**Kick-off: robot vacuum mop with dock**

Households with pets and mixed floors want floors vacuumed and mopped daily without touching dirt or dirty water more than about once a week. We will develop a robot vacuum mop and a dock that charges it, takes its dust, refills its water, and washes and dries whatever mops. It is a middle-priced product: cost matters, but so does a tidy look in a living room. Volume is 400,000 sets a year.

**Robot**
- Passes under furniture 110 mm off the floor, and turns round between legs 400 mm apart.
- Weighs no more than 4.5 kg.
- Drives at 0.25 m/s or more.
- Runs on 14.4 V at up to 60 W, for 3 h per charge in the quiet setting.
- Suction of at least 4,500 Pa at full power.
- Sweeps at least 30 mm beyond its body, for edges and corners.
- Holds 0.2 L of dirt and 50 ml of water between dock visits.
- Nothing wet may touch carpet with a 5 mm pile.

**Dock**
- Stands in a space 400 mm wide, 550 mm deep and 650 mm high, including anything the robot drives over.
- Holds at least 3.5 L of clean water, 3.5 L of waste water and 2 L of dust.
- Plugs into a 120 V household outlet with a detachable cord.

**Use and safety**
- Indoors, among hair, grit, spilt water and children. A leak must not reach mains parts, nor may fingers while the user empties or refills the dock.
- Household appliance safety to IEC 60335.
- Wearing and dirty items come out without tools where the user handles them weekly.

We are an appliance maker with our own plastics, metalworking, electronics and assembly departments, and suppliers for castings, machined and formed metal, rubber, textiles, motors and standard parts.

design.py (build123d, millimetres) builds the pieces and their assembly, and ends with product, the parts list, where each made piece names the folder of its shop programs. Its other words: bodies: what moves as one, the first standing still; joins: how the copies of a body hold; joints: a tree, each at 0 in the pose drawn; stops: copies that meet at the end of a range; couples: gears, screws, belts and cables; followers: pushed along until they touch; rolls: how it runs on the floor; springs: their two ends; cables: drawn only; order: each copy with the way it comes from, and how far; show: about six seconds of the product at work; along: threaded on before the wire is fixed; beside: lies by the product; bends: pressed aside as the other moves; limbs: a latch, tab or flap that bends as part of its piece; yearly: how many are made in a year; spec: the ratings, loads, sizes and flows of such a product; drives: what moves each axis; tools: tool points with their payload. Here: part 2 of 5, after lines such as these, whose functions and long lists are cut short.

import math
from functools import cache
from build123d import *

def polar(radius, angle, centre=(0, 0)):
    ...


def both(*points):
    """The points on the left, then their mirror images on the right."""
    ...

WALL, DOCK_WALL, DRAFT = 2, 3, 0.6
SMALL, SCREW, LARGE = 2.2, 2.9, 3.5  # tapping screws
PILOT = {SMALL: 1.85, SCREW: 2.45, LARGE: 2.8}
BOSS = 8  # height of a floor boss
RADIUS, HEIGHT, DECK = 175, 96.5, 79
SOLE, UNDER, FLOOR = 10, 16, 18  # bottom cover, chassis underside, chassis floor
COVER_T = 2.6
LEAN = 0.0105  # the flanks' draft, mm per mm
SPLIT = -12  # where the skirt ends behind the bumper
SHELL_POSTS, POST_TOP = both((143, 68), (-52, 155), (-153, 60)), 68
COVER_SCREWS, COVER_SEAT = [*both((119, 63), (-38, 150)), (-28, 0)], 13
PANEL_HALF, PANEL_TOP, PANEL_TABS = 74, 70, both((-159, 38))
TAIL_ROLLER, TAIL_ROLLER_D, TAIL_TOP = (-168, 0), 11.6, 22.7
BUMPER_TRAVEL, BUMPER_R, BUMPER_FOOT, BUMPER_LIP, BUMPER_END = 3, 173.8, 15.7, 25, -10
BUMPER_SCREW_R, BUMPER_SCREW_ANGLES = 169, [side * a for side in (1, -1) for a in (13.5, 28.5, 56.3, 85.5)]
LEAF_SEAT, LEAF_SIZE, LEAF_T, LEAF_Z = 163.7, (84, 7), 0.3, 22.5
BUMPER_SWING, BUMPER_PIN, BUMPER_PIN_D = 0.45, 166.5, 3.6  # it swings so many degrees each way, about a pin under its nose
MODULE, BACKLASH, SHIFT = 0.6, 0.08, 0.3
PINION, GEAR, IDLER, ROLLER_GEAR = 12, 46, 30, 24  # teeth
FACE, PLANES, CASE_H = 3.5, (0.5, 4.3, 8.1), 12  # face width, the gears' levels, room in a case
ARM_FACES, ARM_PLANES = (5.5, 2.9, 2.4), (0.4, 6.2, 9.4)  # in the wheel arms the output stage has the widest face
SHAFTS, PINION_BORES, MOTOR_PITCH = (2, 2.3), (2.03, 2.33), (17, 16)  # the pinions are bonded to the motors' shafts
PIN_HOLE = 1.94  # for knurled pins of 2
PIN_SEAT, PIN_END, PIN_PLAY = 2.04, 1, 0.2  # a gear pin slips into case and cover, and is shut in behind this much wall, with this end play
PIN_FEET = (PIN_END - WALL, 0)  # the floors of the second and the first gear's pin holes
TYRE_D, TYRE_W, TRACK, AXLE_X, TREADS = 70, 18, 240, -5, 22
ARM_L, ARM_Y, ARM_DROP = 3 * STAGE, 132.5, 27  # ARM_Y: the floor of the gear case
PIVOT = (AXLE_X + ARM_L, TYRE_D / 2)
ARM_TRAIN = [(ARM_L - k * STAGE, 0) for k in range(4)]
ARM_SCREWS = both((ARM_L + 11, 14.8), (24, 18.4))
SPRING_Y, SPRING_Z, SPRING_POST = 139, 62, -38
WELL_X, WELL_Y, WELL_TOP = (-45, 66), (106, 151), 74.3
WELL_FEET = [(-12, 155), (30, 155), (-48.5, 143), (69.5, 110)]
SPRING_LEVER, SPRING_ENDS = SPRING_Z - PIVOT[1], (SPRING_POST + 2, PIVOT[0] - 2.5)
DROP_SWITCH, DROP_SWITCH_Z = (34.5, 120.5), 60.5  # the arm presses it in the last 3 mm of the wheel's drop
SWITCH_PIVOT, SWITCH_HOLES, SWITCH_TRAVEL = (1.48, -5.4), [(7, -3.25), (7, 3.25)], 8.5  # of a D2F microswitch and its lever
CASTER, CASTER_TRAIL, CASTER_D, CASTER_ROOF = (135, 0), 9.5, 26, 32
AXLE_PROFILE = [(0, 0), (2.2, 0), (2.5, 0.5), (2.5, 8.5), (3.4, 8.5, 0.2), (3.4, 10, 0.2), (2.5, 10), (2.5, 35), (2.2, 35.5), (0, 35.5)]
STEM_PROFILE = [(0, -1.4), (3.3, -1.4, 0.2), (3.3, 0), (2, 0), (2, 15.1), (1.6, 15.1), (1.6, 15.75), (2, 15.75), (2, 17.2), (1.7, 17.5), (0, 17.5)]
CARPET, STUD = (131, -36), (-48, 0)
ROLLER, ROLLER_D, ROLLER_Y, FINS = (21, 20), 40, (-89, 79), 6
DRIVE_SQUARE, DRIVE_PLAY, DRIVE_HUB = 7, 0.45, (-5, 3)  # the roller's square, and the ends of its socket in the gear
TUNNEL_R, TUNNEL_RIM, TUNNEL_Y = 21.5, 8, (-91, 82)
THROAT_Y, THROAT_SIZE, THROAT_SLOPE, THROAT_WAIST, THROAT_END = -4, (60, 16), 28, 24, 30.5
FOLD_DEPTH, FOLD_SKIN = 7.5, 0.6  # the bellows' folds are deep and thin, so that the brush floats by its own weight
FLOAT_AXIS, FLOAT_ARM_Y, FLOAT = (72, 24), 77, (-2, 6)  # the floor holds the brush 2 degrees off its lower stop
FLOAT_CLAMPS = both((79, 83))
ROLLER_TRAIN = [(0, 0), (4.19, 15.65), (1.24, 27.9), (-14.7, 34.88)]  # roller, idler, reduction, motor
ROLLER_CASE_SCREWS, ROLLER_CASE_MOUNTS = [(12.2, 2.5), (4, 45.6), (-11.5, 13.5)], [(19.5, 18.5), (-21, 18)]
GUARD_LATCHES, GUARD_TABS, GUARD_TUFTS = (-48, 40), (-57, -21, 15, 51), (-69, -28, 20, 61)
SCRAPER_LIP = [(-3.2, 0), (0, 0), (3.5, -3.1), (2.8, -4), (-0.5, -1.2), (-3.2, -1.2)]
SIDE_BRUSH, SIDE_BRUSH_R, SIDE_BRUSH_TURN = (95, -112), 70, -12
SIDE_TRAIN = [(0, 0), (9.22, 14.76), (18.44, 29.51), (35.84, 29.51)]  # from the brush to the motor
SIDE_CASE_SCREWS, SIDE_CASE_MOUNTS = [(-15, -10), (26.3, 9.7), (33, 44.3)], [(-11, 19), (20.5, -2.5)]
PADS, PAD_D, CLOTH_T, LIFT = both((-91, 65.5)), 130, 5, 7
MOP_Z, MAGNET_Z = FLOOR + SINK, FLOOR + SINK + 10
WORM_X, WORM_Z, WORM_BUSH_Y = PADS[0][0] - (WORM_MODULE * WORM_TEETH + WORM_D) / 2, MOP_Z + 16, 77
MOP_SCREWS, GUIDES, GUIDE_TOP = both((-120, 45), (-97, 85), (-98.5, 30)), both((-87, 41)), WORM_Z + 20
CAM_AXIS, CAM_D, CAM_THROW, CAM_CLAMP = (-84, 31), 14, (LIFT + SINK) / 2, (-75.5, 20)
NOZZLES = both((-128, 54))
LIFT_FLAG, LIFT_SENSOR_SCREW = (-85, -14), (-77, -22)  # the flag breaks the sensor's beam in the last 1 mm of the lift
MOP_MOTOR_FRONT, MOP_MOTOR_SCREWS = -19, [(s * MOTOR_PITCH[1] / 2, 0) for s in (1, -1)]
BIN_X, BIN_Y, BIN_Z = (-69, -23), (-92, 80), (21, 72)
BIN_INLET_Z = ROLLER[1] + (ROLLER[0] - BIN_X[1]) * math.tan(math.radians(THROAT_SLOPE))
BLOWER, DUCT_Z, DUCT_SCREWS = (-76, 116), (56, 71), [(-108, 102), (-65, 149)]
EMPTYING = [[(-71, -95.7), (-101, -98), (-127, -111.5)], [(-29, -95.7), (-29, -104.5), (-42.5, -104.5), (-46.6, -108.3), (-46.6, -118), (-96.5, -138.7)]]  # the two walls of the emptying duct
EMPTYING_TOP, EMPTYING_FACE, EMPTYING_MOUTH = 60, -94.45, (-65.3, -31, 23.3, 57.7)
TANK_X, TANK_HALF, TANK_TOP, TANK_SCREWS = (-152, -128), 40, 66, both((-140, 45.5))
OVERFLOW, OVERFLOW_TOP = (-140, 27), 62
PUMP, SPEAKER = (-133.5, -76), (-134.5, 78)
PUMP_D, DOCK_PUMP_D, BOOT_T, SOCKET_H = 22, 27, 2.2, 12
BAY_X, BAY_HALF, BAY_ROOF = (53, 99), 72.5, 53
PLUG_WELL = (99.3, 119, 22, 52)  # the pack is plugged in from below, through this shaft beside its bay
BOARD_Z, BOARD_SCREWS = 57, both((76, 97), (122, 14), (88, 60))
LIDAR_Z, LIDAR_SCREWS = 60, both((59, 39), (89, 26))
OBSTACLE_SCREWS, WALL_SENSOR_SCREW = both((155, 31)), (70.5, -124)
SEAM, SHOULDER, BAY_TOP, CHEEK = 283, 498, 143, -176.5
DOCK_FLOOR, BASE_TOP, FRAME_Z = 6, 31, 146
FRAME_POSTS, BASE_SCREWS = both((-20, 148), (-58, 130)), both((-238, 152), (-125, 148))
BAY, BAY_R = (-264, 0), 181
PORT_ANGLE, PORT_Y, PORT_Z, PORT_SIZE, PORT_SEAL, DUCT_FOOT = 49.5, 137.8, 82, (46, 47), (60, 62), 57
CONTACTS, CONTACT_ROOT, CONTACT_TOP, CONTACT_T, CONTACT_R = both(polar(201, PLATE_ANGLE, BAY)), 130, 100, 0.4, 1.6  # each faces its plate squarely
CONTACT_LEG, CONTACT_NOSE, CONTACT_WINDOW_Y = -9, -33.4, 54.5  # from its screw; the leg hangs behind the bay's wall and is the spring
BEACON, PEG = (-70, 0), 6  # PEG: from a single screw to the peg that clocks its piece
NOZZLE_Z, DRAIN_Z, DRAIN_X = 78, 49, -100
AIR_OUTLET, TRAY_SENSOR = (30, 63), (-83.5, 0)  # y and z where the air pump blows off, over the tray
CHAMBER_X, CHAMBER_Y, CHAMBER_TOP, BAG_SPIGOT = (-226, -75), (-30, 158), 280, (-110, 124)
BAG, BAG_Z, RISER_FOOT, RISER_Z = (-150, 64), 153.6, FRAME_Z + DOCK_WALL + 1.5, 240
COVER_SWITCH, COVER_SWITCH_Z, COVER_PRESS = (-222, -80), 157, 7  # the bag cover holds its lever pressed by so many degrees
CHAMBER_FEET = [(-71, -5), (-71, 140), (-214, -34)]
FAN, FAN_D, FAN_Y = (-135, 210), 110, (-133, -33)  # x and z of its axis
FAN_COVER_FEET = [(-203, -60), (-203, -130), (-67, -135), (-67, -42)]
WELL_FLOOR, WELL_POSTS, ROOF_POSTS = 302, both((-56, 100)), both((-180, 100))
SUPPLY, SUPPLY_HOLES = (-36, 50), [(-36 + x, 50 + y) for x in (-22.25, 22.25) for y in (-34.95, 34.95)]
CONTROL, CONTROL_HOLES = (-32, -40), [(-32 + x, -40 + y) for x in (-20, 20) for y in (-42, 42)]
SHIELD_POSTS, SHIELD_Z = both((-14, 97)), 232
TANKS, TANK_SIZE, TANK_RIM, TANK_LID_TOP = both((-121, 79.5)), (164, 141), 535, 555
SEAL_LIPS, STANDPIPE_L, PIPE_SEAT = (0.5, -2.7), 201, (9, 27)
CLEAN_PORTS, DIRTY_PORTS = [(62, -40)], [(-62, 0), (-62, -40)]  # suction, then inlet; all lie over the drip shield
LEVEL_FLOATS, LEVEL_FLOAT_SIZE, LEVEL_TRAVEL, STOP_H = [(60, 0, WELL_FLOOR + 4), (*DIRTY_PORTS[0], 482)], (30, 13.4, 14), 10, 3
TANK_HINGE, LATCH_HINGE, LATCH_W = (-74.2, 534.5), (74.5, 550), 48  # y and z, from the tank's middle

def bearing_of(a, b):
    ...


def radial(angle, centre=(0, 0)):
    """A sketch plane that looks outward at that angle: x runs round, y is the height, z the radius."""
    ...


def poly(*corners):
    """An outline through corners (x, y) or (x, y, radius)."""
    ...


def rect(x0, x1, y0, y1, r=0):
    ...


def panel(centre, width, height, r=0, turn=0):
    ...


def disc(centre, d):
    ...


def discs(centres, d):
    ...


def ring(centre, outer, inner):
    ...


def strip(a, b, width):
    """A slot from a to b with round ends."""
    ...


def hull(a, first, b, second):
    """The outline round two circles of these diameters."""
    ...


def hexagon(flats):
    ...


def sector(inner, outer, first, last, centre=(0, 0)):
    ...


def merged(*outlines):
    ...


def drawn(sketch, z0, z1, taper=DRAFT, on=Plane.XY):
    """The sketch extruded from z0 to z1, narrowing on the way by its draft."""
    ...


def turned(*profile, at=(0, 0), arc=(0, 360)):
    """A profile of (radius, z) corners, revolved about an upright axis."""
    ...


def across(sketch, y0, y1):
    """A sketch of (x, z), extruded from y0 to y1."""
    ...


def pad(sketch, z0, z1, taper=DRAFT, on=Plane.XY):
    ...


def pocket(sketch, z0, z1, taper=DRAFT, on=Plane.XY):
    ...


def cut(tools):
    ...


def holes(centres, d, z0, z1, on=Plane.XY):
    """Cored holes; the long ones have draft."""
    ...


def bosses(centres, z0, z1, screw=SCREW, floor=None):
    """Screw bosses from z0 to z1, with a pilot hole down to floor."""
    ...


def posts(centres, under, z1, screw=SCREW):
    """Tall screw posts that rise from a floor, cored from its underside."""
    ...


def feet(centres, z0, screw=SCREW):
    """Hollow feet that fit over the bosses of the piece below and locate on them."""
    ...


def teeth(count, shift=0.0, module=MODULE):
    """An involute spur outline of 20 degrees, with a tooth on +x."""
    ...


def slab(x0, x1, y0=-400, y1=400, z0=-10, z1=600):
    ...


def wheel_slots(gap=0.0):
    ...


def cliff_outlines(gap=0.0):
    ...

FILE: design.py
def bay_drum(inset=0.0):
    """The room of the bay, grown into its wall by inset."""
    return turned((0, 25), (BAY_R + inset + LEAN * (FRAME_Z - 25), 25), (BAY_R + inset, FRAME_Z), (0, FRAME_Z), at=BAY)


def port_opening(side):
    return [(drawn(panel((-side * PORT_Y, PORT_Z), 31, PORT_SIZE[1], 3), 120, 171, 0, radial(180))[0] & bay_drum(4.6)).solid()]


def port_place(angle):
    return radial(angle, BAY).location * Pos(0, PORT_Z, BAY_R - 1.9) * Rot(0, 180, 0)


def bay_openings():
    cuts = [panel((s * CONTACT_WINDOW_Y, CONTACT_TOP - 5), 23, 13, 1.5) for s in (1, -1)] + [disc((0, NOZZLE_Z), 8.06), disc((0, DRAIN_Z), 11), panel((0, 119), 80, 18, 3)]
    return drawn([*cuts, disc((-AIR_OUTLET[0], AIR_OUTLET[1]), 7)], 76.5, 100, 0, radial(180))


def bay_notches():
    """The dryer's air comes in on both sides of the drain's socket."""
    return drawn([rect(-95, -70, 9, 50), rect(-95, -70, -50, -9)], BASE_TOP - 1, 54) + drawn(rect(-95, -70, -10, 10), BASE_TOP - 1, DRAIN_Z - 9)


def dust_duct(grow=0.0):
    """The plan of the duct that leads from the dust port up to the bag; both its ends close on the bay's wall."""
    return poly((-168 - grow, 150), (-168 - grow, 160.5 + grow), (-96 + grow, 160.5 + grow, 14 + grow), (-96 + grow, 110 - grow, 14 + grow), (-135, 110 - grow)) - disc(BAY, 2 * (BAY_R + 3.2 - grow))


def make_dock_frame():
    top = FRAME_Z + DOCK_WALL
    with BuildPart() as frame:
        pad(poly((-228, -164.3, 24), (-4.7, -165.3, 9), (-4.7, 165.3, 9), (-228, 164.3, 24)), FRAME_Z, top, 0)
        wall = (ring(BAY, 2 * BAY_R + 8.4, 2 * BAY_R) & rect(CHEEK + 0.5, 0, -165, 165)).face()
        pad([wall], FRAME_Z, BASE_TOP)
        duct = drawn(dust_duct(2.6).face(), FRAME_Z, DUCT_FOOT)[0]
        add(duct - drawn(dust_duct().face(), DUCT_FOOT, FRAME_Z, 0.55))
        cut([*port_opening(1), *port_opening(-1), *bay_openings(), *bay_notches()])
        pad(disc(BAG_SPIGOT, 36), top, top + 1.5, 0)
        pad([rect(-215, -85, 10, 12), rect(-215, -85, 80, 82), rect(-215, -135, 130, 132)], top, BAG_Z)  # the bag slides in on these
        pad(disc(BAG_SPIGOT, 32), top + 1.5, top + 7.5, 1)
        pocket(disc(BAG_SPIGOT, 26), FRAME_Z, top + 7.5, 1)
        for centre, end in (*((c, CONTACT_ROOT) for c in CONTACTS), (BEACON, CONTACT_TOP)):
            peg = polar(PEG, bearing_of(BAY, centre), centre)
            add(drawn(merged(disc(centre, 8), strip(centre, peg, 3.6)), FRAME_Z + 1, end) + drawn(disc(peg, 2.04), end, end - 1.2, 0))
            cut(drawn(disc(centre, 4.4), top, end + 8) + drawn(disc(centre, PILOT[SMALL]), end, end + 8, 0))
        pegs = shifted(SWITCH_HOLES, COVER_SWITCH)
        add(drawn(discs(pegs, 4), top - 1, COVER_SWITCH_Z - 2.9) + drawn(discs(pegs, 1.94), COVER_SWITCH_Z - 3, COVER_SWITCH_Z + 2.5, 0))
        pad([ring(c, 13, 9) for c in FRAME_POSTS], FRAME_Z, FRAME_Z - 2.8, 0)
        add(drawn(discs(WELL_POSTS, 14), top - 1, WELL_FLOOR - 12) + drawn(discs(WELL_POSTS, 9.08), WELL_FLOOR - 12, WELL_FLOOR - 9, 0))
        cut(drawn(discs(WELL_POSTS, 9.5), FRAME_Z, WELL_FLOOR - 21) + drawn(discs(WELL_POSTS, PILOT[LARGE]), WELL_FLOOR - 9, WELL_FLOOR - 21, 0.55))
        pad(discs(SHIELD_POSTS, 12), top - 1, SHIELD_Z)
        cut(drawn(discs(SHIELD_POSTS, 7.6), FRAME_Z, SHIELD_Z - 10) + drawn(discs(SHIELD_POSTS, PILOT[SCREW]), SHIELD_Z, SHIELD_Z - 10, 0.55))
        bosses(CHAMBER_FEET + FAN_COVER_FEET + SUPPLY_HOLES + CONTROL_HOLES, top - 1, top + BOSS, floor=top - 1)
        saddles = drawn([rect(FAN[0] - 45, FAN[0] + 45, y - 1.5, y + 1.5) for y in fan_rings()], top - 1, FAN[1] - 30)
        add(Compound(saddles) - across(disc(FAN, FAN_D + 7.6), -150, 0))
        ways = [*discs([(-34, 113), (-30, 126)], 10), disc((-21, 114), 11.5), rect(-34, -24, -130, -102, 4)]  # for hoses and plugs, too narrow for a finger
        pocket(discs(FRAME_POSTS, 3.8) + ways, top, FRAME_Z, 0)
    return frame.part


def fan_rings():
    return FAN_Y[1] - 14, FAN_Y[1] - 46


def make_dust_duct_cap():
    with BuildPart() as cap:
        pad((dust_duct(1.6) - disc(BAY, 2 * BAY_R + 6.7)).face(), DUCT_FOOT, DUCT_FOOT - WALL, 0)
    return cap.part


def docked_flank(grow=0.0):
    """The docked robot's flank, as it stands before a port."""
    return Pos(0, 0, 5.9) * Rot(5, 0, 0) * across(disc((0, RADIUS), 2 * (RADIUS + grow)), -50, 50)[0]


def make_port_seal():
    """A thin lip with a bead, which the docked robot presses in by 1 round its door."""
    with BuildPart() as seal:
        pad(panel((0, 0), *PORT_SEAL, 11), -4, 14, 0)
        cut(docked_flank(0.3))
        fillet(seal.faces().sort_by(Axis.Z)[-1].edges(), 3)
        cut(drawn(panel((0, 0), PORT_SEAL[0] - 4, PORT_SEAL[1] - 4, 9), -4, 14, 0)[0] - docked_flank(1.5))
        add((drawn(panel((0, 0), PORT_SIZE[0] + 3, PORT_SIZE[1] + 3, 5.5), -4, 14, 0)[0] & docked_flank(1)) - docked_flank(-1))
        pocket(panel((0, 0), *PORT_SIZE, 4), 14, -4, 0)
        add(port_place(0).inverse() * bay_drum(), mode=Mode.INTERSECT)
    return seal.part


def make_beacon_window():
    outline = poly((-48, 106, 3), (-23, 106, 2), (-20, 96, 6), (20, 96, 6), (23, 106, 2), (48, 106, 3), (48, 134, 3), (-48, 134, 3))
    with BuildPart() as pane:
        add(drawn(outline, 70, 100, 0, radial(180))[0] & (bay_drum() - bay_drum(-1.6)))
    return pane.part


def make_refill_nozzle():
    with BuildPart() as nozzle:
        pad(panel((0, 0), 54, 15, 2), 2.2, 6.4)
        ears = [(x, -0.5) for x in (-17, 17)]  # they enter the pocket in the robot's rear panel
        pad([panel(c, 15, 9, 2) for c in ears], 6, 12.7, 2)
        cut(drawn([panel(c, 11.2, 5.2, 0.8) for c in ears], 12.7, 4.2, 1) + drawn(panel((0, 0), 15.4, 10.8, 0.8), 6.4, 4.2))
        add(turned((0, 17), (2.4, 17), (2.7, 14.5), (3.7, 10), (4.1, 3), (5.2, 3), (5.2, 0), (4, 0), (4, -3), (2.6, -3), (2.2, -14), (0, -14)))
        cut(turned((0, 17), (1.4, 17), (1.2, 0), (1, -14), (0, -14)))
    return nozzle.part


def make_dock_contact():
    t, r, leg, nose, top = CONTACT_T, CONTACT_R, CONTACT_LEG, CONTACT_NOSE, CONTACT_TOP - CONTACT_ROOT
    front = [(PEG + 3, 0), (leg, 0, r + t), (leg, top, r), (nose, top, r + t), (nose, top - 10, r + t), (nose + 8, top - 10)]
    back = [(nose + 8, top - 10 + t), (nose + t, top - 10 + t, r), (nose + t, top - t, r), (leg + t, top - t, r + t), (leg + t, -t, r), (PEG + 3, -t)]
    with BuildPart() as contact:
        pad(poly(*front, *back), -9, 9, 0, Plane.XZ)
        pocket([disc((0, 0), 2.5), disc((PEG, 0), 2)], 0, -t, 0)
    return contact.part


def tank_outline(grow=0.0):
    return panel((0, 0), TANK_SIZE[0] + 2 * grow, TANK_SIZE[1] + 2 * grow, 14 + grow)


def hinge_bores(axis, d, start):
    """The two cored holes of a hinge whose pin runs along x."""
    return [drawn(disc(axis, d), s * start, s * 100, 0, Plane.YZ) for s in (1, -1)]


def lid_plan(inset=0.0):
    return rect(inset - 91, 91 - inset, inset - 77.5, 78.5 - inset, 13 - inset)


def tank_shell():
    with BuildPart() as tank:
        pad(tank_outline(), TANK_RIM, WELL_FLOOR, 0.55)
        pad(rect(-90, 90, -71, 75.5, 13), TANK_RIM, TANK_RIM - 3, 0)
        pad(rect(-16, 16, 73.5, 75.5), TANK_RIM - 3, TANK_RIM - 4, 0)  # the latch snaps behind this lip
        pad(merged(disc(TANK_HINGE, 5), rect(TANK_HINGE[0], -69.5, TANK_RIM - 3, TANK_RIM)), 46, 54, 0, Plane.YZ)  # hinge lugs
        pad(merged(disc(TANK_HINGE, 5), rect(TANK_HINGE[0], -69.5, TANK_RIM - 3, TANK_RIM)), -46, -54, 0, Plane.YZ)
        pocket(tank_outline(-2.2), TANK_RIM + 5, WELL_FLOOR + 2.2, 0.55)
        cut([s for bore in hinge_bores(TANK_HINGE, 2.1, 45) for s in bore])
    return tank.part


def make_clean_tank():
    *post, rest = LEVEL_FLOATS[0]
    top = rest + LEVEL_FLOAT_SIZE[2] + LEVEL_TRAVEL
    with BuildPart() as tank:
        add(tank_shell())
        pocket(rect(78, 92, -2, 2), TANK_RIM, TANK_RIM - 1.7, 0)  # a notch under the seal lets air in as the water goes out
        pad(discs(CLEAN_PORTS, 16), WELL_FLOOR + 1, WELL_FLOOR + PIPE_SEAT[0])  # the valve's seat and the float's post
        add(drawn(disc(post, 16), WELL_FLOOR + 1, rest, 0) + drawn(disc(post, 12.6), rest, top) + drawn(disc(post, 12), top, top + STOP_H, 0))
        cut(drawn(discs(CLEAN_PORTS, 12.06), WELL_FLOOR, WELL_FLOOR + PIPE_SEAT[0], 0) + drawn(disc(post, 8.6), WELL_FLOOR, top + STOP_H - WALL))
    return tank.part


def make_dirty_tank():
    shoulder, top = (WELL_FLOOR + z for z in PIPE_SEAT)
    with BuildPart() as tank:
        add(tank_shell())
        add(drawn(discs(DIRTY_PORTS, 16.4), WELL_FLOOR + 1, top))  # deep sockets for the standpipes, over bores that lead onto the well's sleeves
        cut([turned((0, WELL_FLOOR), (5.3, WELL_FLOOR), (4.5, WELL_FLOOR + 1.4), (4.5, shoulder), (6.03, shoulder), (6.22, top), (0, top), at=port) for port in DIRTY_PORTS])
    return tank.part


def tank_lid_notches():
    hinge = drawn([rect(x - 4.3, x + 4.3, -80, -71) for x in (-50, 50)], TANK_RIM - 4, TANK_RIM + 6, 0)
    return hinge + drawn(rect(-LATCH_W / 2 - 0.6, LATCH_W / 2 + 0.6, 71.4, 82), TANK_LID_TOP + 1, TANK_RIM)


def lid_bores():
    return [a + b for a, b in zip(hinge_bores(TANK_HINGE, PIN_HOLE, 41), hinge_bores(LATCH_HINGE, PIN_HOLE, 23))]


def make_tank_lid():
    rim = TANK_RIM + 1.2
    with BuildPart() as lid:
        pad(lid_plan(), rim, TANK_LID_TOP)
        fillet(lid.faces().sort_by(Axis.Z)[-1].edges(), 1.5)
        room = drawn(lid_plan(2.2), rim, TANK_LID_TOP - 2.2)[0]
        seal_rib = drawn(tank_outline(0) - tank_outline(-2.2), TANK_LID_TOP, TANK_RIM + 2)
        cut(room - seal_rib)
        add(drawn(panel((0, 0), 104, 98, 32), TANK_LID_TOP - 0.5, TANK_LID_TOP - 28, 12) + drawn(panel((0, 0), 24.4, 108.4, 3), TANK_LID_TOP - 1, TANK_LID_TOP - 5.2))
        pocket(panel((0, 0), 99.5, 93.5, 30), TANK_LID_TOP, TANK_LID_TOP - 25.8, 12)
        pocket(panel((0, 0), 20.2, 104.2, 1), TANK_LID_TOP, TANK_LID_TOP - 3)
        cheek = merged(disc(TANK_HINGE, 5), poly((-76.7, TANK_HINGE[1]), (-71.7, TANK_HINGE[1]), (-71.4, TANK_LID_TOP - 1), (-76.7, TANK_LID_TOP - 1)))
        spans = [rect(*sorted((s * a, s * (a + 2.9))), -80, -70) for s in (1, -1) for a in (42.8, 54.3)]
        add(Compound(drawn(spans, TANK_LID_TOP, TANK_RIM - 4)) & drawn(cheek, -60, 60, 0, Plane.YZ)[0])
        pad([rect(*sorted((s * 24.3, s * 28)), 69.5, 77.3) for s in (1, -1)], TANK_LID_TOP - 1, LATCH_HINGE[1] - 3)
        cut(tank_lid_notches() + [s for bore in lid_bores() for s in bore])
    return lid.part


# ---------------------------------------------------------------- robot: chassis


def shifted(points, origin):
    return [(origin[0] + x, origin[1] + y) for x, y in points]


def bin_outline(grow=0.0):
    return rect(BIN_X[0] - grow, BIN_X[1] + grow, BIN_Y[0] - grow, BIN_Y[1] + grow, 4 + grow)


def pump_socket(centre, d):
    return ring(centre, d + 2 * BOOT_T + 3, d + 2 * BOOT_T - 0.8)


def pump_boot(d):
    """A soft sleeve, 3 percent under the pump's size, that is squeezed into its socket."""
    bore, outer, high = 0.485 * d, d / 2 + BOOT_T, SOCKET_H + 2
    with BuildPart() as boot:
        add(turned((bore, 0), (outer - 0.6, 0), (outer, 1.5), (outer, high), (bore + 0.5, high), (bore, high - 1)))
    return boot.part


def make_pump_boot():
    return pump_boot(PUMP_D)


def make_dock_pump_boot():
    return pump_boot(DOCK_PUMP_D)


def leaf_pilot():
    return drawn(disc((0, LEAF_Z), PILOT[SMALL]), 158, 168, 0, radial(0))


def make_chassis():
    x, z = PIVOT
    side_boss = polar(BUMPER_SCREW_R, BUMPER_SCREW_ANGLES[3])[0]
    with BuildPart() as chassis:
        floor = merged(disc((0, 0), 332), (disc((0, 0), 343.6) & rect(-200, SPLIT, -200, 200)).face(), rect(5, 15, -169.3, 169.3), rect(14, 22, -168.2, 168.2), rect(160, 170.3, -6, 6))
        stops = [rect(side_boss - 2.3, side_boss + BUMPER_TRAVEL + 2.3, *sorted((s * 164.4, s * 172))) for s in (1, -1)]
        pad(floor - [*stops, strip((BUMPER_PIN, 0), (RADIUS, 0), BUMPER_PIN_D + 0.3)], UNDER, FLOOR, 0)
        # battery bay, caster well and bin well
        bay = rect(*BAY_X, -BAY_HALF, BAY_HALF, 4)
        add(drawn(bay, FLOOR - 1, BAY_ROOF) + drawn(bay, FLOOR - 1, SOLE + COVER_T + 0.3) + drawn(disc(CASTER, 52.4), FLOOR - 1, CASTER_ROOF + WALL))
        pad(rect(BAY_X[1] - 3, PLUG_WELL[1] + WALL, PLUG_WELL[2] - WALL, PLUG_WELL[3] + WALL, 3), FLOOR - 1, BAY_ROOF)
        well = drawn(bin_outline(2.8) - bin_outline(0.2), FLOOR - 1, BIN_Z[1] - 1, 0.55)[0]
        cheeks = drawn(rect(-26, -21.7, THROAT_Y - 39.5, THROAT_Y + 39.5), 75, 26) + drawn(rect(-26, -16, THROAT_Y - 33.4, THROAT_Y + 33.4), 75, BIN_INLET_Z - 11.9)  # they hold the bellows
        notches = cheeks + drawn(rect(-68.5, -24, 77, 86), 75, DUCT_Z[0] - 2) + drawn(rect(-69.5, -26.8, -98, -89), 75, FLOOR)
        add(well - notches)
        pad([strip(a, b, 2.5) for wall in EMPTYING for a, b in zip(wall, wall[1:])], FLOOR - 1, EMPTYING_TOP, 0.55)
        mouth = drawn(rect(-72, -28, EMPTYING_FACE - 2.6, EMPTYING_FACE), FLOOR - 1, EMPTYING_TOP, 0.55)[0]
        add(mouth - drawn(rect(EMPTYING_MOUTH[0] - 0.4, EMPTYING_MOUTH[1] + 0.4, -100, -90), EMPTYING_TOP + 1, EMPTYING_MOUTH[2]))
        pad([sector(167.6, 170.8, *arc) for arc in ((217, 222), (234.6, 240))], FLOOR - 1, EMPTYING_TOP)  # they lap the shell on both sides of the door
        # rim walls, ribs and seats
        front = [sector(162.6, 165.8, *arc) for arc in ((15, 22), (29, 33), (46, 76), (-22, -15), (-76, -69))] + [sector(161, 164.2, *arc) for arc in ((82, 91), (-91, -82))]
        pad(front + [sector(167.6, 170.8, *arc) for arc in ((95, 105), (129, 143), (208, 218.5), (239, 248), (255, 265))], FLOOR - 1, 73)
        ribs = [rect(102, 132, 72, 75), strip((100, 90), (119, 112.6), 3), strip((92, 106), (106.2, 124.8), 3), rect(110, 134, 56, 59)]
        pad([sector(162.7, 165.7, 32, 47), sector(32, 35, 180, 220, BLOWER), *ribs], FLOOR - 1, 54)
        pad([rect(98, 111.5, y - 1.2, y + 1.2) for y in (-7, 7)], FLOOR - 1, CASTER_ROOF)
        pad([ring(BLOWER, 42, 37.2), ring(SPEAKER, 31.4, 28.1), ring(CARPET, 19.5, 16.06), rect(-66, -26, 50, 52), rect(-66, -26, -62, -60)], FLOOR - 1, FLOOR + 3, 0)
        pad(pump_socket(PUMP, PUMP_D), FLOOR - 1, FLOOR + SOCKET_H)
        pad(rect(159.3, LEAF_SEAT + 0.1, -4, 4), FLOOR - 1, LEAF_Z + 4.5)
        # saddles of the wheel arms, the brush housing and the lift motor
        inner = drawn([rect(x - 13.4, x + 13.4, *sorted((s * WELL_Y[0], s * (WELL_Y[0] + 2.2)))) for s in (1, -1)], FLOOR - 1, z - 7)
        outer = drawn([rect(x - 2.8, x + 2.8, *sorted((s * (WELL_Y[1] - 2.2), s * WELL_Y[1]))) for s in (1, -1)], FLOOR - 1, z - 2)
        add([s - across(disc(PIVOT, 28.3), -120, 120) for s in inner] + [s - across(disc(PIVOT, 6.2), -160, 160) for s in outer])
        floats = drawn([rect(67.5, 78, *sorted((s * 79, s * 82))) for s in (1, -1)], FLOOR - 1, FLOAT_AXIS[1] + 2.1)
        add([s - across(strip(FLOAT_AXIS, (FLOAT_AXIS[0], 40), 4.2), -90, 90) for s in floats])
        cradle = drawn([rect(CAM_AXIS[0] - 7.5, CAM_AXIS[0] + 7.2, y - 1.2, y + 1.2) for y in (9, 26)], FLOOR - 1, CAM_AXIS[1] - 3)
        add([s - across(panel(CAM_AXIS, 10.04, 12), 0, 40) for s in cradle])
        pad([panel((CAM_AXIS[0], y), 6, 2) for y in (3.95, 33.05)], FLOOR - 1, CAM_AXIS[1] - 3)
        # posts and bosses
        pad(discs(SHELL_POSTS, 11.2), FLOOR - 1, POST_TOP)
        pad(discs(GUIDES, 6.5), FLOOR - 1, GUIDE_TOP, 0.55)
        pad([disc(CASTER, 9)], CASTER_ROOF + 1, CASTER_ROOF + 10)
        pad(discs(NOZZLES, 3.6), FLOOR - 1, FLOOR + 8, 2)
        pad(disc(TAIL_ROLLER, 4), FLOOR - 1, TAIL_TOP - 0.3)
        pad(discs(COVER_SCREWS, 6.2), FLOOR - 1, BIN_Z[0], 0)
        pad(discs(COVER_SCREWS, 6.2), UNDER + 1, COVER_SEAT + 1.5, 0)
        pad(disc(STUD, 5), UNDER + 1, SOLE + COVER_T + 0.3)  # a stud that backs the bottom cover
        pocket(rect(BAY_X[0] + 2, BAY_X[1] - 2, 2 - BAY_HALF, BAY_HALF - 2, 2), SOLE + 2, BAY_ROOF - WALL)
        pocket(disc(CASTER, 48), UNDER, CASTER_ROOF)
        cut(drawn(rect(*PLUG_WELL, 1), UNDER - 1, BAY_ROOF + 1) + drawn(rect(BAY_X[1] - 4, BAY_X[1] + 2, 29, 45), SOLE + 2, 30))
        cut(drawn(discs(SHELL_POSTS, 7.4), UNDER, POST_TOP - WALL) + drawn(discs(GUIDES, 3.3), UNDER, GUIDE_TOP - 9, 0.55))
        posts(TANK_SCREWS, UNDER, TANK_TOP - WALL)
        posts(DUCT_SCREWS, UNDER, DUCT_Z[1] - WALL)
        posts(BOARD_SCREWS[::3], UNDER, BOARD_Z)
        posts([*OBSTACLE_SCREWS, WALL_SENSOR_SCREW, LIFT_SENSOR_SCREW], UNDER, 46, SMALL)
        bosses(BOARD_SCREWS[1::3], CASTER_ROOF + 1, BOARD_Z, floor=CASTER_ROOF + 2)
        bosses(BOARD_SCREWS[2::3], BAY_ROOF - 2.8, BOARD_Z, floor=BAY_ROOF - 2.8)
        bosses(LIDAR_SCREWS, BAY_ROOF - 1, LIDAR_Z, floor=BAY_ROOF - 2)
        bosses(both(*WELL_FEET) + PANEL_TABS, FLOOR - 1, FLOOR + BOSS, floor=FLOOR - 0.8)
        bosses(FLOAT_CLAMPS, FLOOR - 1, FLOAT_AXIS[1] + 2.1, SMALL, FLOOR)
        bosses([CAM_CLAMP], FLOOR - 1, CAM_AXIS[1] + 6, SMALL, FLOOR + 1)
        bosses(shifted(SIDE_CASE_MOUNTS, SIDE_BRUSH), FLOOR - 1, FLOOR + WALL + CASE_H, floor=FLOOR)
        # openings
        pocket([rect(-20.2, 48.5, -105, 105, 2), *wheel_slots(1), *(panel(c, 18, 8) for c in both((40, 143.3))), *cliff_outlines(0.1), *discs(PADS, 16), disc(SIDE_BRUSH, 13.4), disc(CARPET, 16.06), disc(OVERFLOW, 7.8),
                *discs([polar(7, 60 * k, SPEAKER) for k in range(6)], 3)], UNDER - 1, FLOOR + 0.01, 0)
        cut(drawn(discs(SHELL_POSTS, 3.2), POST_TOP, POST_TOP - 3, 0) + drawn(discs(GUIDES, PILOT[SCREW]), GUIDE_TOP, GUIDE_TOP - 9, 0) + drawn(disc(CASTER, 4.1), CASTER_ROOF, CASTER_ROOF + 10, 0)
            + drawn(discs(NOZZLES, 1.4), UNDER, FLOOR + 8, 0.55) + drawn(discs(COVER_SCREWS, PILOT[SCREW]), COVER_SEAT, BIN_Z[0], 0) + leaf_pilot())
    return chassis.part


def make_clamp_plate():
    with BuildPart() as plate:
        pad(rect(-11, 3, -3, 3, 1.5) - disc((0, 0), 2.5), 0, WALL, 0)
    return plate.part


def make_battery_pad():
    with BuildPart() as foam:
        pad(panel((0, 0), 32, 36, 2), 0, 3, 0)
    return foam.part


# ---------------------------------------------------------------- robot: gears and their cases


def compound_gear(step, face):
    """A pinion of this length under a wheel of this width."""
    with BuildPart() as gear:
        pad(teeth(PINION, SHIFT), 0, step, 0)
        pad(teeth(GEAR, -SHIFT), step, step + face, 0)
        pocket(ring((0, 0), 22, 7), step + face, step + 2, 0)
        pocket(disc((0, 0), 2.1), 0, step + face, 0)
    return gear.part


def make_reduction_gear():
    return compound_gear(PLANES[1] - PLANES[0], FACE)


def make_wheel_second_gear():
    return compound_gear(ARM_PLANES[1] - ARM_PLANES[0], ARM_FACES[1])


def make_wheel_first_gear():
    return compound_gear(ARM_PLANES[2] - ARM_PLANES[1], ARM_FACES[2])


def pinion(bore):
    with BuildPart() as gear:
        pad(teeth(PINION, SHIFT), 0, FACE, 0)
        holes([(0, 0)], bore, 0, FACE)
    return gear.part


def make_pinion():
    return pinion(PINION_BORES[0])


def make_roller_pinion():
    return pinion(PINION_BORES[1])


def make_axle_gear():
    face = ARM_FACES[0]
    with BuildPart() as gear:
        pad(teeth(GEAR, -SHIFT), 0, face, 0)
        pad(disc((0, 0), 7.8), 0, -6.9, 1)
        pocket(ring((0, 0), 22, 9), face, 2.4, 1)
        holes([(0, 0)], 4.94, -6.9, face)
    return gear.part


def make_side_brush_gear():
    with BuildPart() as gear:
        pad(teeth(GEAR, -SHIFT), 0, FACE, 0)
        pad(disc((0, 0), 8), 0, -8, 0.55)
        pad(hexagon(6), -8, -12.5, 0)
        add(drawn(disc((0, 0), 6), FACE, PLANES[2] - PLANES[0] - 0.3) + drawn(disc((0, 0), 4.7), FACE, CASE_H + 1.5, 0.55))
        pocket(ring((0, 0), 22, 9), FACE, 2, 0)
        holes([(0, 0)], PILOT[SMALL], -12.5, 1)
        holes([(0, 0)], 1.6, CASE_H + 1.5, 3)
    return gear.part


def make_idler_gear():
    with BuildPart() as gear:
        pad(teeth(IDLER, -SHIFT), 0, FACE, 0)
        pocket(ring((0, 0), 13, 7.5), FACE, 2, 0)
        holes([(0, 0)], 4.1, 0, FACE)
    return gear.part


def make_roller_gear():
    mouth, floor = DRIVE_HUB
    socket = lambda grow: panel((0, 0), DRIVE_SQUARE + DRIVE_PLAY + 2 * grow, DRIVE_SQUARE + DRIVE_PLAY + 2 * grow, 1.5 + grow)
    with BuildPart() as gear:
        pad(teeth(ROLLER_GEAR, SHIFT), 0, FACE, 0)
        add(drawn(disc((0, 0), 12.06), 0, mouth, 0) + drawn(disc((0, 0), 13.4), 0, -0.5, 0) + drawn(disc((0, 0), 11), FACE, floor + 1.8, 0))
        pad(disc((0, 0), 4.94), FACE, PLANES[2] + 1.7, 0)
        cut(drawn(socket(0), mouth, floor, 0) + drawn(socket(0.3), mouth, mouth + 1.7, 10))  # the flared mouth lets the roller tilt out
        holes([(0, 0)], 1.8, PLANES[2] + 1.7, floor + 1.8)
    return gear.part


def motor_screws(train, apart):
    """A motor's two screws stand square to the last stage."""
    return [polar(apart / 2, bearing_of(train[-1], train[-2]) + turn, train[-1]) for turn in (90, -90)]


def motor_holes(train, apart, boss, screw):
    return [disc(train[-1], boss + 0.1), *discs(motor_screws(train, apart), screw + 0.3)]

def arm_outline(inset=0.0):
    body = merged(strip(ARM_TRAIN[0], ARM_TRAIN[2], 34 - 2 * inset), hull(ARM_TRAIN[2], 34 - 2 * inset, ARM_TRAIN[3], 25 - 2 * inset))
    return body if inset else merged(body, *discs(ARM_SCREWS, 5.4))


def pin_holes(train, cover=False):
    """The seats of the second and the first gear's pins, in the case or in its cover."""
    return [drawn(disc(centre, PIN_SEAT), *((foot + WALL, -4) if cover else (foot, 7)), 0)[0] for centre, foot in zip(train[1:3], PIN_FEET)]


def spring_notch(side):
    """The spring's hook lies in it, across the front of the arm's peg."""
    z = SPRING_Y - ARM_Y
    return across(rect(-3, -1.4, z - 0.8, z + 0.8), side * (SPRING_LEVER - 3), side * (SPRING_LEVER + 4))


def arm_case(side):
    axle, second, first, _ = ARM_TRAIN
    lever = (0, side * SPRING_LEVER)
    with BuildPart() as case:
        pad(arm_outline(), -WALL, CASE_H)
        add(drawn(disc((0, 0), 30.4), -WALL, 0, 0) + drawn(hull((0, side * 12), 11, lever, 7), -WALL, 1, 0) + drawn(disc(lever, 5), 0, 11))
        pad(disc(lever, 4), -WALL, -8)  # works the drop switch
        add(drawn(disc((0, 0), 30.4), -WALL, WELL_Y[0] + 2.6 - ARM_Y) + drawn(disc((0, 0), 28.1), -20, WELL_Y[0] - 0.5 - ARM_Y) + drawn(disc(axle, 15), -WALL, -11.5))
        cut(drawn(arm_outline(1.9), CASE_H, 0) + drawn(disc((0, 0), 25.1), WELL_Y[0] - 0.5 - ARM_Y, -WALL, 0.55) + drawn(disc(axle, 10.92), -11.5, -6.5, 0))
        cut(drawn(disc(axle, 9.4), -6.5, 0, 2) + drawn(disc(axle, 11.8), -11.5, -11.1, 45))
        add(drawn(disc(second, 4.6), 0, ARM_PLANES[0] - 0.2, 0) + drawn(disc(first, 5), 0, ARM_PLANES[1] - 0.1))
        cut(drawn(motor_holes(ARM_TRAIN, MOTOR_PITCH[0], 6.4, 2), -7, PLANES[1], 0) + pin_holes(ARM_TRAIN) + spring_notch(side))
        holes(ARM_SCREWS, PILOT[SMALL], CASE_H, 0)
    return case.part


def make_left_arm_case():
    return arm_case(1)


def make_right_arm_case():
    return arm_case(-1)


def make_arm_cover():
    axle, second, first, _ = ARM_TRAIN
    with BuildPart() as cover:
        pad(arm_outline(), 0, WALL, 0)
        add(drawn(disc(axle, 11.5), 0, ARM_PLANES[2] - CASE_H, 0) + drawn(disc(second, 4.6), 0, ARM_PLANES[2] - CASE_H - 0.2, 0))
        add(drawn(disc((0, 0), 10), WALL, 4, 0) + drawn(disc((0, 0), 6), 4, 6.5, 0))
        add(drawn(disc(axle, 11.5), WALL, WALL + 0.4, 0) + drawn(disc(first, 4.6), WALL, WALL + PIN_END, 0))
        cut(drawn([disc(axle, 7.92), *discs(ARM_SCREWS, 2.5), disc((0, 0), 3)], 6.5, -4, 0) + pin_holes(ARM_TRAIN, cover=True))
    return cover.part


def well_notches():
    """Where the wheel housing straddles the arm's two journals, the cliff sensor and a boss of the chassis."""
    x, z = PIVOT
    arch = lambda d: poly((x - d / 2 - 0.2, FLOOR - 1), (x + d / 2 + 0.2, FLOOR - 1), (x + d / 2 - 0.1, z + d / 2, d / 2 - 0.15), (x - d / 2 + 0.1, z + d / 2, d / 2 - 0.15))
    return (across(arch(28.3), WELL_Y[0] - 1, WELL_Y[0] + 4) + across(arch(6.3), WELL_Y[1] - 4, WELL_Y[1] + 1)
            + drawn(rect(55, 70, 118, 153), FLOOR - 1, 51) + drawn(rect(-42, -34, 145.5, 153), FLOOR - 1, BIN_Z[0] + 0.5))


def well_body(inset=0.0):
    (x0, x1), (y0, y1) = WELL_X, WELL_Y
    plan = poly((x0 + inset, y0 + inset, 5 - inset), (x1 - inset, y0 + inset, 3 - inset), (x1 - inset, 137 - inset / 3), (55 - inset / 2, y1 - inset), (x0 + inset, y1 - inset, 5 - inset))
    return drawn(plan, FLOOR, WELL_TOP - inset)[0]


def drop_switch_pins():
    return [(DROP_SWITCH[0] - x, DROP_SWITCH[1] + y) for x, y in SWITCH_HOLES]


def spring_slot():
    """The spring is hooked on through this slot in the roof, once the housing is screwed down."""
    return drawn(rect(WELL_X[0] + 3.2, PIVOT[0] + 6, SPRING_Y - 4.8, SPRING_Y + 4.8), WELL_TOP + 1, SPRING_Z)


def make_left_wheel_housing():
    roof, reach = WELL_TOP - 1, PIVOT[0] - SPRING_LEVER * math.sin(math.radians(ARM_DROP)) - 3.5
    with BuildPart() as housing:
        add(well_body())
        feet(WELL_FEET, FLOOR)
        cut([well_body(WALL), *well_notches()])
        pad(rect(-1, 2, 144.2, 149.2), roof, PIVOT[1] + 17.05)  # upper stop of the arm
        pad(rect(reach - 8, reach + 0.1, 130.5, 133.5), roof, SPRING_Z - 6)  # lower stop
        pad([rect(WELL_X[0] + 1.5, SPRING_POST + 5, *sorted((SPRING_Y + s * 4.3, SPRING_Y + s * 7.2))) for s in (1, -1)], roof, SPRING_Z)
        cut(spring_slot())
        add(across(disc((SPRING_POST, SPRING_Z), 4), SPRING_Y - 6.8, SPRING_Y + 6.8))  # the bar for the spring's hook, between two cheeks
        pad(discs(drop_switch_pins(), 4), roof, DROP_SWITCH_Z + 2.9)
        pad(discs(drop_switch_pins(), 1.94), DROP_SWITCH_Z + 3, DROP_SWITCH_Z - 2.5, 0)
        pocket(panel((DROP_SWITCH[0] - 13, DROP_SWITCH[1]), 4.6, 8), WELL_TOP, WELL_TOP - 3, 0)  # for the switch's lead and plug
    return housing.part


def make_right_wheel_housing():
    with BuildPart() as housing:
        add(make_left_wheel_housing().mirror(Plane.XZ))
    return housing.part


def coil(outer, wire, length):
    with BuildPart() as spring:
        pad(ring((0, 0), outer, outer - 2 * wire), 0, length, 0)
    return spring.part


def make_wheel_spring():
    return coil(8, 0.8, SPRING_ENDS[1] - SPRING_ENDS[0])


def make_pad_spring():
    return coil(11, 0.7, GUIDE_TOP - WORM_Z)


def make_axle():
    with BuildPart() as axle:
        add(turned(*AXLE_PROFILE))
    return axle.part


def make_wheel_hub():
    with BuildPart() as hub:
        pad(disc((0, 0), 60), 0, TYRE_W)
        pocket(disc((0, 0), 54), TYRE_W, 3)
        pad([disc((0, 0), 11)] + [strip(polar(4, 60 * k), polar(27.2, 60 * k), 2) for k in range(6)], 2, 8.5)
        cut(drawn(disc((0, 0), 4.94), 0, 8.5, 0) + drawn(disc((0, 0), 5.2), 8.5, 4.8, 2))
    return hub.part


def make_tyre():
    pitch = 360 / TREADS
    row = disc((0, 0), TYRE_D) - [panel(polar(TYRE_D / 2, k * pitch), 4.4, 4.2, 0, k * pitch) for k in range(TREADS)]
    with BuildPart() as tyre:
        pad(row, 0, TYRE_W / 2, 0)
        pad(Rot(0, 0, pitch / 2) * row, TYRE_W / 2, TYRE_W, 0)
        pocket(disc((0, 0), 60), 0, TYRE_W)
    return tyre.part


def caster_bores():
    return [across(disc((-CASTER_TRAIL, CASTER_D / 2), 2.92), s * 12, s * 24) for s in (1, -1)]


def fork_body(inset=0.0):
    return turned((0, 7 + inset), (21.6 - inset, 7 + inset, 9 - inset), (22 - inset, 29), (0, 29))


def fork_pocket(grow=0.0):
    return drawn(rect(-30, 4.3 + grow, -12.6 - grow, 12.6 + grow, 2 + grow), 6, 27 + grow)[0]


def make_caster_fork():
    with BuildPart() as fork:
        add(fork_body())
        cut(fork_body(1.8) - fork_pocket(2))
        cut(fork_pocket())
        pad(disc((0, 0), 8.5), 28, CASTER_ROOF - 0.1, 0)
        holes([(0, 0)], 3.95, 27, CASTER_ROOF)
        cut([s for bore in caster_bores() for s in bore])
    return fork.part


def make_caster_roller():
    r = CASTER_D / 2
    with BuildPart() as roller:
        add(turned((1.55, 0), (1.68, -12), (3.5, -12), (3.7, -1.2), (r - 4.2, -1.2), (r - 4, -11.5), (r - 2.2, -11.5), (r + 0.3, 0, 13), (r - 2.2, 11.5), (r - 4, 11.5), (r - 4.2, 1.2), (3.7, 1.2), (3.5, 12), (1.68, 12)))
    return roller.part


def make_caster_stem():
    with BuildPart() as stem:
        add(turned(*STEM_PROFILE))
    return stem.part


# ---------------------------------------------------------------- robot: brushes


def arch(r, foot=TUNNEL_RIM):
    x, z = ROLLER
    return poly((x - r - 0.13, foot), (x + r + 0.13, foot), (x + r - 0.25, z + r, r - 0.1), (x - r + 0.25, z + r, r - 0.1))


def tunnel(grow=0.0):
    return across(arch(TUNNEL_R + grow, TUNNEL_RIM - (grow < WALL)), -100, 90)[0] & drawn(rect(-20, 60, TUNNEL_Y[0] - grow, TUNNEL_Y[1] + WALL - grow), TUNNEL_RIM - 1, 50, 0.55)[0]


def throat_plane():
    return Plane((ROLLER[0], THROAT_Y, ROLLER[1]), (0, 1, 0), (-math.cos(math.radians(THROAT_SLOPE)), 0, math.sin(math.radians(THROAT_SLOPE))))


def throat(grow=0.0):
    return panel((0, 0), THROAT_SIZE[0] + 2 * grow, THROAT_SIZE[1] + 2 * grow, 4 + grow)


def throat_window():
    return drawn(panel((THROAT_Y, 30.2), THROAT_SIZE[0] - 2, 13.6, 4), -6, 12, 0, Plane.YZ)


def float_arms():
    return drawn([rect(ROLLER[0] + TUNNEL_R + 1, 84, s * FLOAT_ARM_Y - 1.7, s * FLOAT_ARM_Y + 1.7) for s in (1, -1)], 0, 34)


def case_mounts():
    return [(ROLLER[0] - x, ROLLER[1] + y) for x, y in ROLLER_CASE_MOUNTS]


def case_pilots():
    return across(discs(case_mounts(), PILOT[SMALL]), TUNNEL_Y[1] - 6.5, TUNNEL_Y[1] + 2)


def guard_beads():
    """The guard's hooks ride over their tops, which slope so that a pull lets go."""
    x, z = ROLLER
    bead = lambda s: poly(*((x + s * (TUNNEL_R + WALL + a), z + h) for a, h in ((-0.5, -2.5), (1.1, -2.5), (1.1, -0.8), (0.2, 0.1), (-0.5, 0.1))))
    return [solid for s in (1, -1) for y in GUARD_LATCHES for solid in across(bead(s), y - 5.8, y + 5.8)]


def end_cap_notch():
    return drawn(panel((ROLLER[0], TUNNEL_Y[0] - 1), 12.4, 6), TUNNEL_RIM - 1, ROLLER[1] + 6)


def make_brush_housing():
    x, z = FLOAT_AXIS
    with BuildPart() as housing:
        add(tunnel(WALL))
        heel = lambda at, angle: (at, FLOOR + (at - x) * math.tan(math.radians(angle)))
        rocker = poly(heel(40, FLOAT[0]), heel(54, FLOAT[0]), (x, FLOOR + 1.6), heel(84, FLOAT[1]), (84, 23), (x + 2, 28.5), (40, 32))  # its two heels are the stops
        add(Compound(float_arms()) & across(rocker, -90, 90)[0])
        add(across(disc(FLOAT_AXIS, 4), FLOAT_ARM_Y, 85) + across(disc(FLOAT_AXIS, 4), -FLOAT_ARM_Y, -85))
        for (bx, bz) in case_mounts():
            add(drawn(rect(bx - 2.4, bx + 2.4, TUNNEL_Y[1] - 7, TUNNEL_Y[1] + 0.15, 0.5), ROLLER[1] + 2, bz + 2.4))
        add(guard_beads())
        cut([tunnel(), *throat_window(), *case_pilots(), *end_cap_notch()])
        cut(slab(-10, 60, TUNNEL_Y[1], 90, ROLLER[1], 50))
    return housing.part


def make_throat():
    with BuildPart() as tube:
        add([s for end in (14, THROAT_END) for s in drawn(throat(2.2), THROAT_WAIST, end)])
        cut([s for end in (14, THROAT_END) for s in drawn(throat(), THROAT_WAIST, end, -DRAFT)])
        cut(throat_plane().to_local_coords(tunnel(WALL)))
    return tube.part


def bellows_body(wall, past=0.0):
    """A cuff on the throat, two folds that fan out from its slope to upright, and a neck through the bin well's wall."""
    local, cuff = throat_plane().to_local_coords, throat_plane().offset(THROAT_END)
    neck = Vector(BIN_X[1] + 4.4, THROAT_Y, BIN_INLET_Z)
    lean = lambda f: math.radians(THROAT_SLOPE * (1 - f))
    bends = [Plane(cuff.origin + (neck - cuff.origin) * (k / 4), (0, 1, 0), (-math.cos(lean(k / 4)), 0, math.sin(lean(k / 4)))) for k in range(5)]
    if wall:  # the outer side of each bend is flat, which keeps the skin even all round
        folds = [(0, -1, wall), *((1, s, FOLD_DEPTH + FOLD_SKIN) for s in (-1, 1)), (2, 0, FOLD_SKIN), *((3, s, FOLD_DEPTH + FOLD_SKIN) for s in (-1, 1)), (4, 0, wall)]
    else:
        folds = [(0, 1, 0), (1, 0, FOLD_DEPTH), (2, -1, 0), (2, 1, 0), (3, 0, FOLD_DEPTH), (4, -1, 0)]
    rings = [(cuff.offset(-5 - past), wall), *((bends[k].offset(s * FOLD_SKIN), grow) for k, s, grow in folds), (bends[-1].offset(5.05 + past), wall)]
    return local(Solid.make_loft([plane * throat(1.7 + grow).outer_wire() for plane, grow in rings], ruled=True))


def make_bellows():
    flange = lambda width, height, x0, x1: throat_plane().to_local_coords(drawn(panel((THROAT_Y, BIN_INLET_Z), width, height, 6), BIN_X[1] + x0, BIN_X[1] + x1, 0, Plane.YZ)[0])
    with BuildPart() as bellows:
        add(bellows_body(1.6))
        add([flange(76, 31, -0.65, 1), flange(73, 28, 2.4, 3.6)])  # they grip the well's wall between them, and the first seals on the bin
        cut(bellows_body(0, 2))
    return bellows.part


def roller_case_outline(inset=0.0):
    body = merged(*(disc(c, d - 2 * inset) for c, d in zip(ROLLER_TRAIN, (22, 24.4, 34, 28))))
    return body if inset else merged(body, *discs(ROLLER_CASE_SCREWS, 5.6))


def make_roller_case():
    drive, idler, reduction, _ = ROLLER_TRAIN
    with BuildPart() as case:
        pad(merged(Pos(-ROLLER[0], -ROLLER[1]) * arch(TUNNEL_R + WALL), *discs(ROLLER_CASE_MOUNTS, 8)), -WALL, 0, 0)
        pad(roller_case_outline(), -WALL, PLANES[2] + 0.2)
        pocket(roller_case_outline(1.8), PLANES[2] + 0.2, 0)
        pad(disc(drive, 21.6), -WALL, -4.8, 0)
        cut(drawn(disc(drive, 17.92), 0, -4, 0) + drawn(disc(drive, 16.4), 0, -5, 0))  # seat of the gear's bearing
        add(drawn(disc(idler, 6), 0, PLANES[0] - 0.2, 0) + drawn(disc(reduction, 6), 0, PLANES[0] - 0.1, 0) + drawn(disc(idler, 4), 0, PLANES[0] + FACE, 0))
        pocket(disc(reduction, PIN_SEAT), PIN_END - WALL, 0.5, 0)
        pocket([*discs(ROLLER_CASE_MOUNTS, 2.5), *motor_holes(ROLLER_TRAIN, MOTOR_PITCH[1], 10, 2.5)], -WALL, 0.5, 0)
        holes(ROLLER_CASE_SCREWS, PILOT[SMALL], PLANES[2] + 0.2, 0)
    return case.part


def make_roller_case_cover():
    with BuildPart() as cover:
        pad(roller_case_outline(), 0, WALL, 0)
        keeper = disc(polar(7.5, bearing_of(ROLLER_TRAIN[2], ROLLER_TRAIN[1]), ROLLER_TRAIN[1]), 3)  # keeps the idler on its stub
        add(drawn(disc((0, 0), 9), 0, -2.7, 0) + drawn(keeper, 0, -4.2, 0) + drawn(disc(ROLLER_TRAIN[2], 5), WALL, 4, 0))
        cut(drawn([disc((0, 0), 5.05), *discs(ROLLER_CASE_SCREWS, 2.5)], WALL, -4, 0) + drawn(disc(ROLLER_TRAIN[2], PIN_SEAT), 0, 2.8, 0))
    return cover.part


def roller_core_body():
    length = ROLLER_Y[1] - ROLLER_Y[0]
    return turned((0, 0), (11.5, 0), (11.5 - 0.0096 * length, length), (0, length))


def make_roller_core():
    length = ROLLER_Y[1] - ROLLER_Y[0]
    with BuildPart() as core:
        add(roller_core_body())
        square = panel((0, 0), DRIVE_SQUARE, DRIVE_SQUARE, 1.3)
        pad(square, length, length + 6.2, 0)
        pad(square, length + 6.2, length + 8, 10)  # a lead-in, which also lets the roller tilt out of its socket
        cut(drawn(disc((0, 0), 17.6), 0, length - 2.5, 0.55) + drawn(disc((0, 0), 18.91), 0, 5, 0) + drawn(disc((0, 0), 19.3), 0, 2.5, 4))
        pocket(disc((0, 0), 2.6), length + 8, length)
    return core.part


def make_roller_sleeve():
    length, r = ROLLER_Y[1] - ROLLER_Y[0], ROLLER_D / 2
    section = poly(*(p for k in range(FINS) for p in (polar(13.2, 60 * k - 6), polar(r, 60 * k - 1.8), polar(r, 60 * k + 1.8), polar(13.2, 60 * k + 6), polar(13.6, 60 * k + 30))))
    with BuildPart() as sleeve:
        add(Solid.extrude_linear_with_rotation(section, (0, 0, 0), (0, 0, length), 75))
        cut(roller_core_body())
    return sleeve.part


def make_roller_end_cap():
    with BuildPart() as cap:
        pad(disc((0, 0), 22), -1.8, -0.4, 0)
        pad(rect(-6, 6, TUNNEL_RIM - ROLLER[1], 5.9, 1), -0.4, -4.5, 0)
        add(drawn(disc((0, 0), 12), -0.5, 0, 0) + drawn(disc((0, 0), 10.06), 0, 5, 0))
        cut(drawn(disc((0, 0), 6), -4.5, 3.2, 1) + drawn(rect(-4, 4, -10, -5, 0.8), -4.5, -2, 0))
    return cap.part


def hook_windows():
    return drawn([panel((ROLLER[0] + s * (TUNNEL_R + WALL + 0.45), y), 2, 12.6) for s in (1, -1) for y in GUARD_LATCHES], 2, ROLLER[1] - 0.05)


def make_roller_guard():
    x, top = ROLLER[0], TUNNEL_RIM
    with BuildPart() as guard:
        pad(poly((47, 104, 1.5), (-14.5, 104, 1.5), (-14.5, 82), (-18, 82, 1.5), (-18, -91, 1.5), (-14.5, -91), (-14.5, -104, 1.5), (40, -104), (47, -90.5)), top, top - WALL, 0)
        pad(rect(-18, 43, TUNNEL_Y[0], TUNNEL_Y[1], 1.5), top - WALL, top - 4, 20)
        pocket([rect(1, 40.5, ROLLER_Y[0] - 0.4, ROLLER_Y[1] + 0.4), rect(-15.5, -6.5, ROLLER_Y[0] + 2, ROLLER_Y[1] - 2, 1)], top, top - WALL, 1)
        pocket(rect(x - 15.25, x + 15.25, ROLLER_Y[0] - 0.3, ROLLER_Y[1] + 0.3, 1), top, top - 5, 1)
        pad([rect(x + 12.8, x + 19.5, y - 3.7, y + 3.7, 1.2) for y in GUARD_TABS], top - 3.8, top - 5.3, 0)
        pad([panel((-2, y), 4, 9, 1) for y in GUARD_TUFTS], top - 4, top - 5.5, 0)  # the bristle tufts
        pocket([panel((-11, y), 10, 21, 1) for y in GUARD_LATCHES], top - 4, top - 3, 0)
        pad([panel((-11, y - math.copysign(k, y)), 9, 1.2) for y in GUARD_LATCHES for k in (4, 6.5)], top - 3, top - 4.6, 0)
        for s in (1, -1):
            hook = poly(*((x + s * (TUNNEL_R + WALL + a), z) for a, z in ((0.45, top - 1), (2.6, top - 1), (2.3, 23.5), (1.3, 23.5), (0.45, 21))))
            add([across(hook, y - 6, y + 6)[0] & drawn(panel((x, y), 60, 11.2), top - 1, 24, 1)[0] for y in GUARD_LATCHES])
        cut(hook_windows())
    return guard.part


def make_scraper():
    with BuildPart() as lip:
        pad(poly(*SCRAPER_LIP), 0, ROLLER_Y[1] - ROLLER_Y[0] - 2, 0)
    return lip.part


def side_case_outline(inset=0.0):
    body = merged(*(disc(c, d - 2 * inset) for c, d in zip(SIDE_TRAIN, (34, 34, 34, 25))))
    return body if inset else merged(body, *discs(SIDE_CASE_SCREWS, 6.4))


def make_side_case():
    brush, second, first, _ = SIDE_TRAIN
    with BuildPart() as case:
        pad(side_case_outline(), -WALL, CASE_H)
        pad(disc(brush, 13), -WALL, -7)
        pocket(side_case_outline(1.9), CASE_H, 0)
        add(drawn([disc(brush, 11), disc(second, 4.6)], 0, PLANES[0] - 0.2, 0) + drawn(disc(first, 4.6), 0, PLANES[1] - 0.2, 0))
        cut(drawn(disc(brush, 8.15), 1, -7, 0.55) + pin_holes(SIDE_TRAIN))
        holes(SIDE_CASE_SCREWS, PILOT[SMALL], CASE_H, 0)
    return case.part


def make_side_case_cover():
    brush, second, first, _ = SIDE_TRAIN
    with BuildPart() as cover:
        pad(merged(side_case_outline(), *discs(SIDE_CASE_MOUNTS, 10)), 0, WALL, 0)
        pad([disc(brush, 8), disc(second, 4.6)], 0, PLANES[2] - 0.1 - CASE_H, 0)
        pad(disc(first, 4.6), WALL, WALL + PIN_END, 0)
        cut(pin_holes(SIDE_TRAIN, cover=True))
        pocket([disc(brush, 4.75), *discs(SIDE_CASE_SCREWS, 2.5), *discs(SIDE_CASE_MOUNTS, 3.2), *motor_holes(SIDE_TRAIN, MOTOR_PITCH[0], 6.4, 2)], WALL, -4, 0)
    return cover.part


def bristle_plan():
    return poly((10, -2.4), (44, -1.8), (SIDE_BRUSH_R, -4.5), (SIDE_BRUSH_R, 4.5), (44, 1.8), (10, 2.4))


def make_side_brush():
    slope = poly((5, 6.5), (27, 6.5, 24), (50, 0, 25.5), (75, 0), (75, 1.5), (50.2, 1.5, 24), (27.2, 8, 25.5), (5, 8))
    arm = across(slope, -6, 6)[0] & drawn(bristle_plan(), -1, 10, 0)[0]  # the bristles are a flat blade
    with BuildPart() as brush:
        add(turned((0, 6.5), (13, 6.5), (12.8, 12.2), (11.3, 12.2), (11.1, 8), (5.4, 8), (5.2, 12.2), (0, 12.2)))
        with PolarLocations(0, 3):
            add(arm)
        cut(drawn(hexagon(6.05), 12.2, 8, 0) + drawn(disc((0, 0), 2.5), 6.5, 8, 0))
    return brush.part


# ---------------------------------------------------------------- robot: mop


def motor_room(inset=0.0):
    """Round the mop motor, its plate and the plate's screws."""
    room = lambda half, front: rect(WORM_X - half + inset, WORM_X + half - inset, MOP_MOTOR_FRONT - front + inset, 21.2 - inset, 3 - inset)
    return merged(room(16.1, 4.2), room(13.1, 6.6))


def mop_outline(inset=0.0):
    return merged(rect(WORM_X - 8 + inset, WORM_X + 8 - inset, inset - 82, 82 - inset, 3 - inset), motor_room(inset), *discs(PADS, 36 - 2 * inset))


def mop_flange():
    inward = lambda x, y: (WORM_X, y) if abs(y) < PADS[0][1] else PADS[y < 0]
    return merged(mop_outline(), *(strip(screw, inward(*screw), 6) for screw in MOP_SCREWS))


def mop_ribs(z0):
    """The ribs that hold the motor and the bushes of its shaft between case and lid."""
    axis = (WORM_X, WORM_Z)
    saddles = [merged(panel((WORM_X, s * WORM_BUSH_Y), 13.5, 3), panel((WORM_X, s * (WORM_BUSH_Y - 2.4)), 9, 2.4)) for s in (1, -1)]  # each with a shoulder
    ribs = drawn([panel((WORM_X, y), 29.5, 2.2) for y in (-13, 13)], z0[0], WORM_Z) + drawn(saddles, z0[1], WORM_Z)
    bushes = [bore for s in (1, -1) for bore in across(disc(axis, 5.98), s * (WORM_BUSH_Y - 2.1), s * 81)]
    return Compound(ribs) - (across(disc(axis, 27.8), -20, 20) + across(disc(axis, 4), -81, 81) + bushes)


def make_mop_case():
    floor = MOP_Z + WALL
    with BuildPart() as case:
        pad(mop_flange(), WORM_Z, MOP_Z)
        pad([merged(disc(g, 12), rect(WORM_X + 7, g[0], g[1] - 4.5, g[1] + 4.5)) for g in GUIDES], WORM_Z, WORM_Z - 2.5, 0)
        add(drawn(discs(GUIDES, 9.6), WORM_Z - 1, MOP_Z) + drawn(discs(GUIDES, 9.3), WORM_Z, GUIDE_TOP - LIFT - 0.05))
        pocket(mop_outline(1.9), WORM_Z, floor)
        add([*mop_ribs((floor - 1, floor - 1)).solids(), *drawn([ring(p, 24.8, 20.91) for p in PADS], floor, floor + 5, 0)])
        cut(drawn(discs(PADS, 18.5), MOP_Z, floor, 0) + drawn(discs(GUIDES, 6.75), MOP_Z, GUIDE_TOP, 0.55))
        holes(MOP_SCREWS, PILOT[SMALL], WORM_Z, floor)
    return case.part
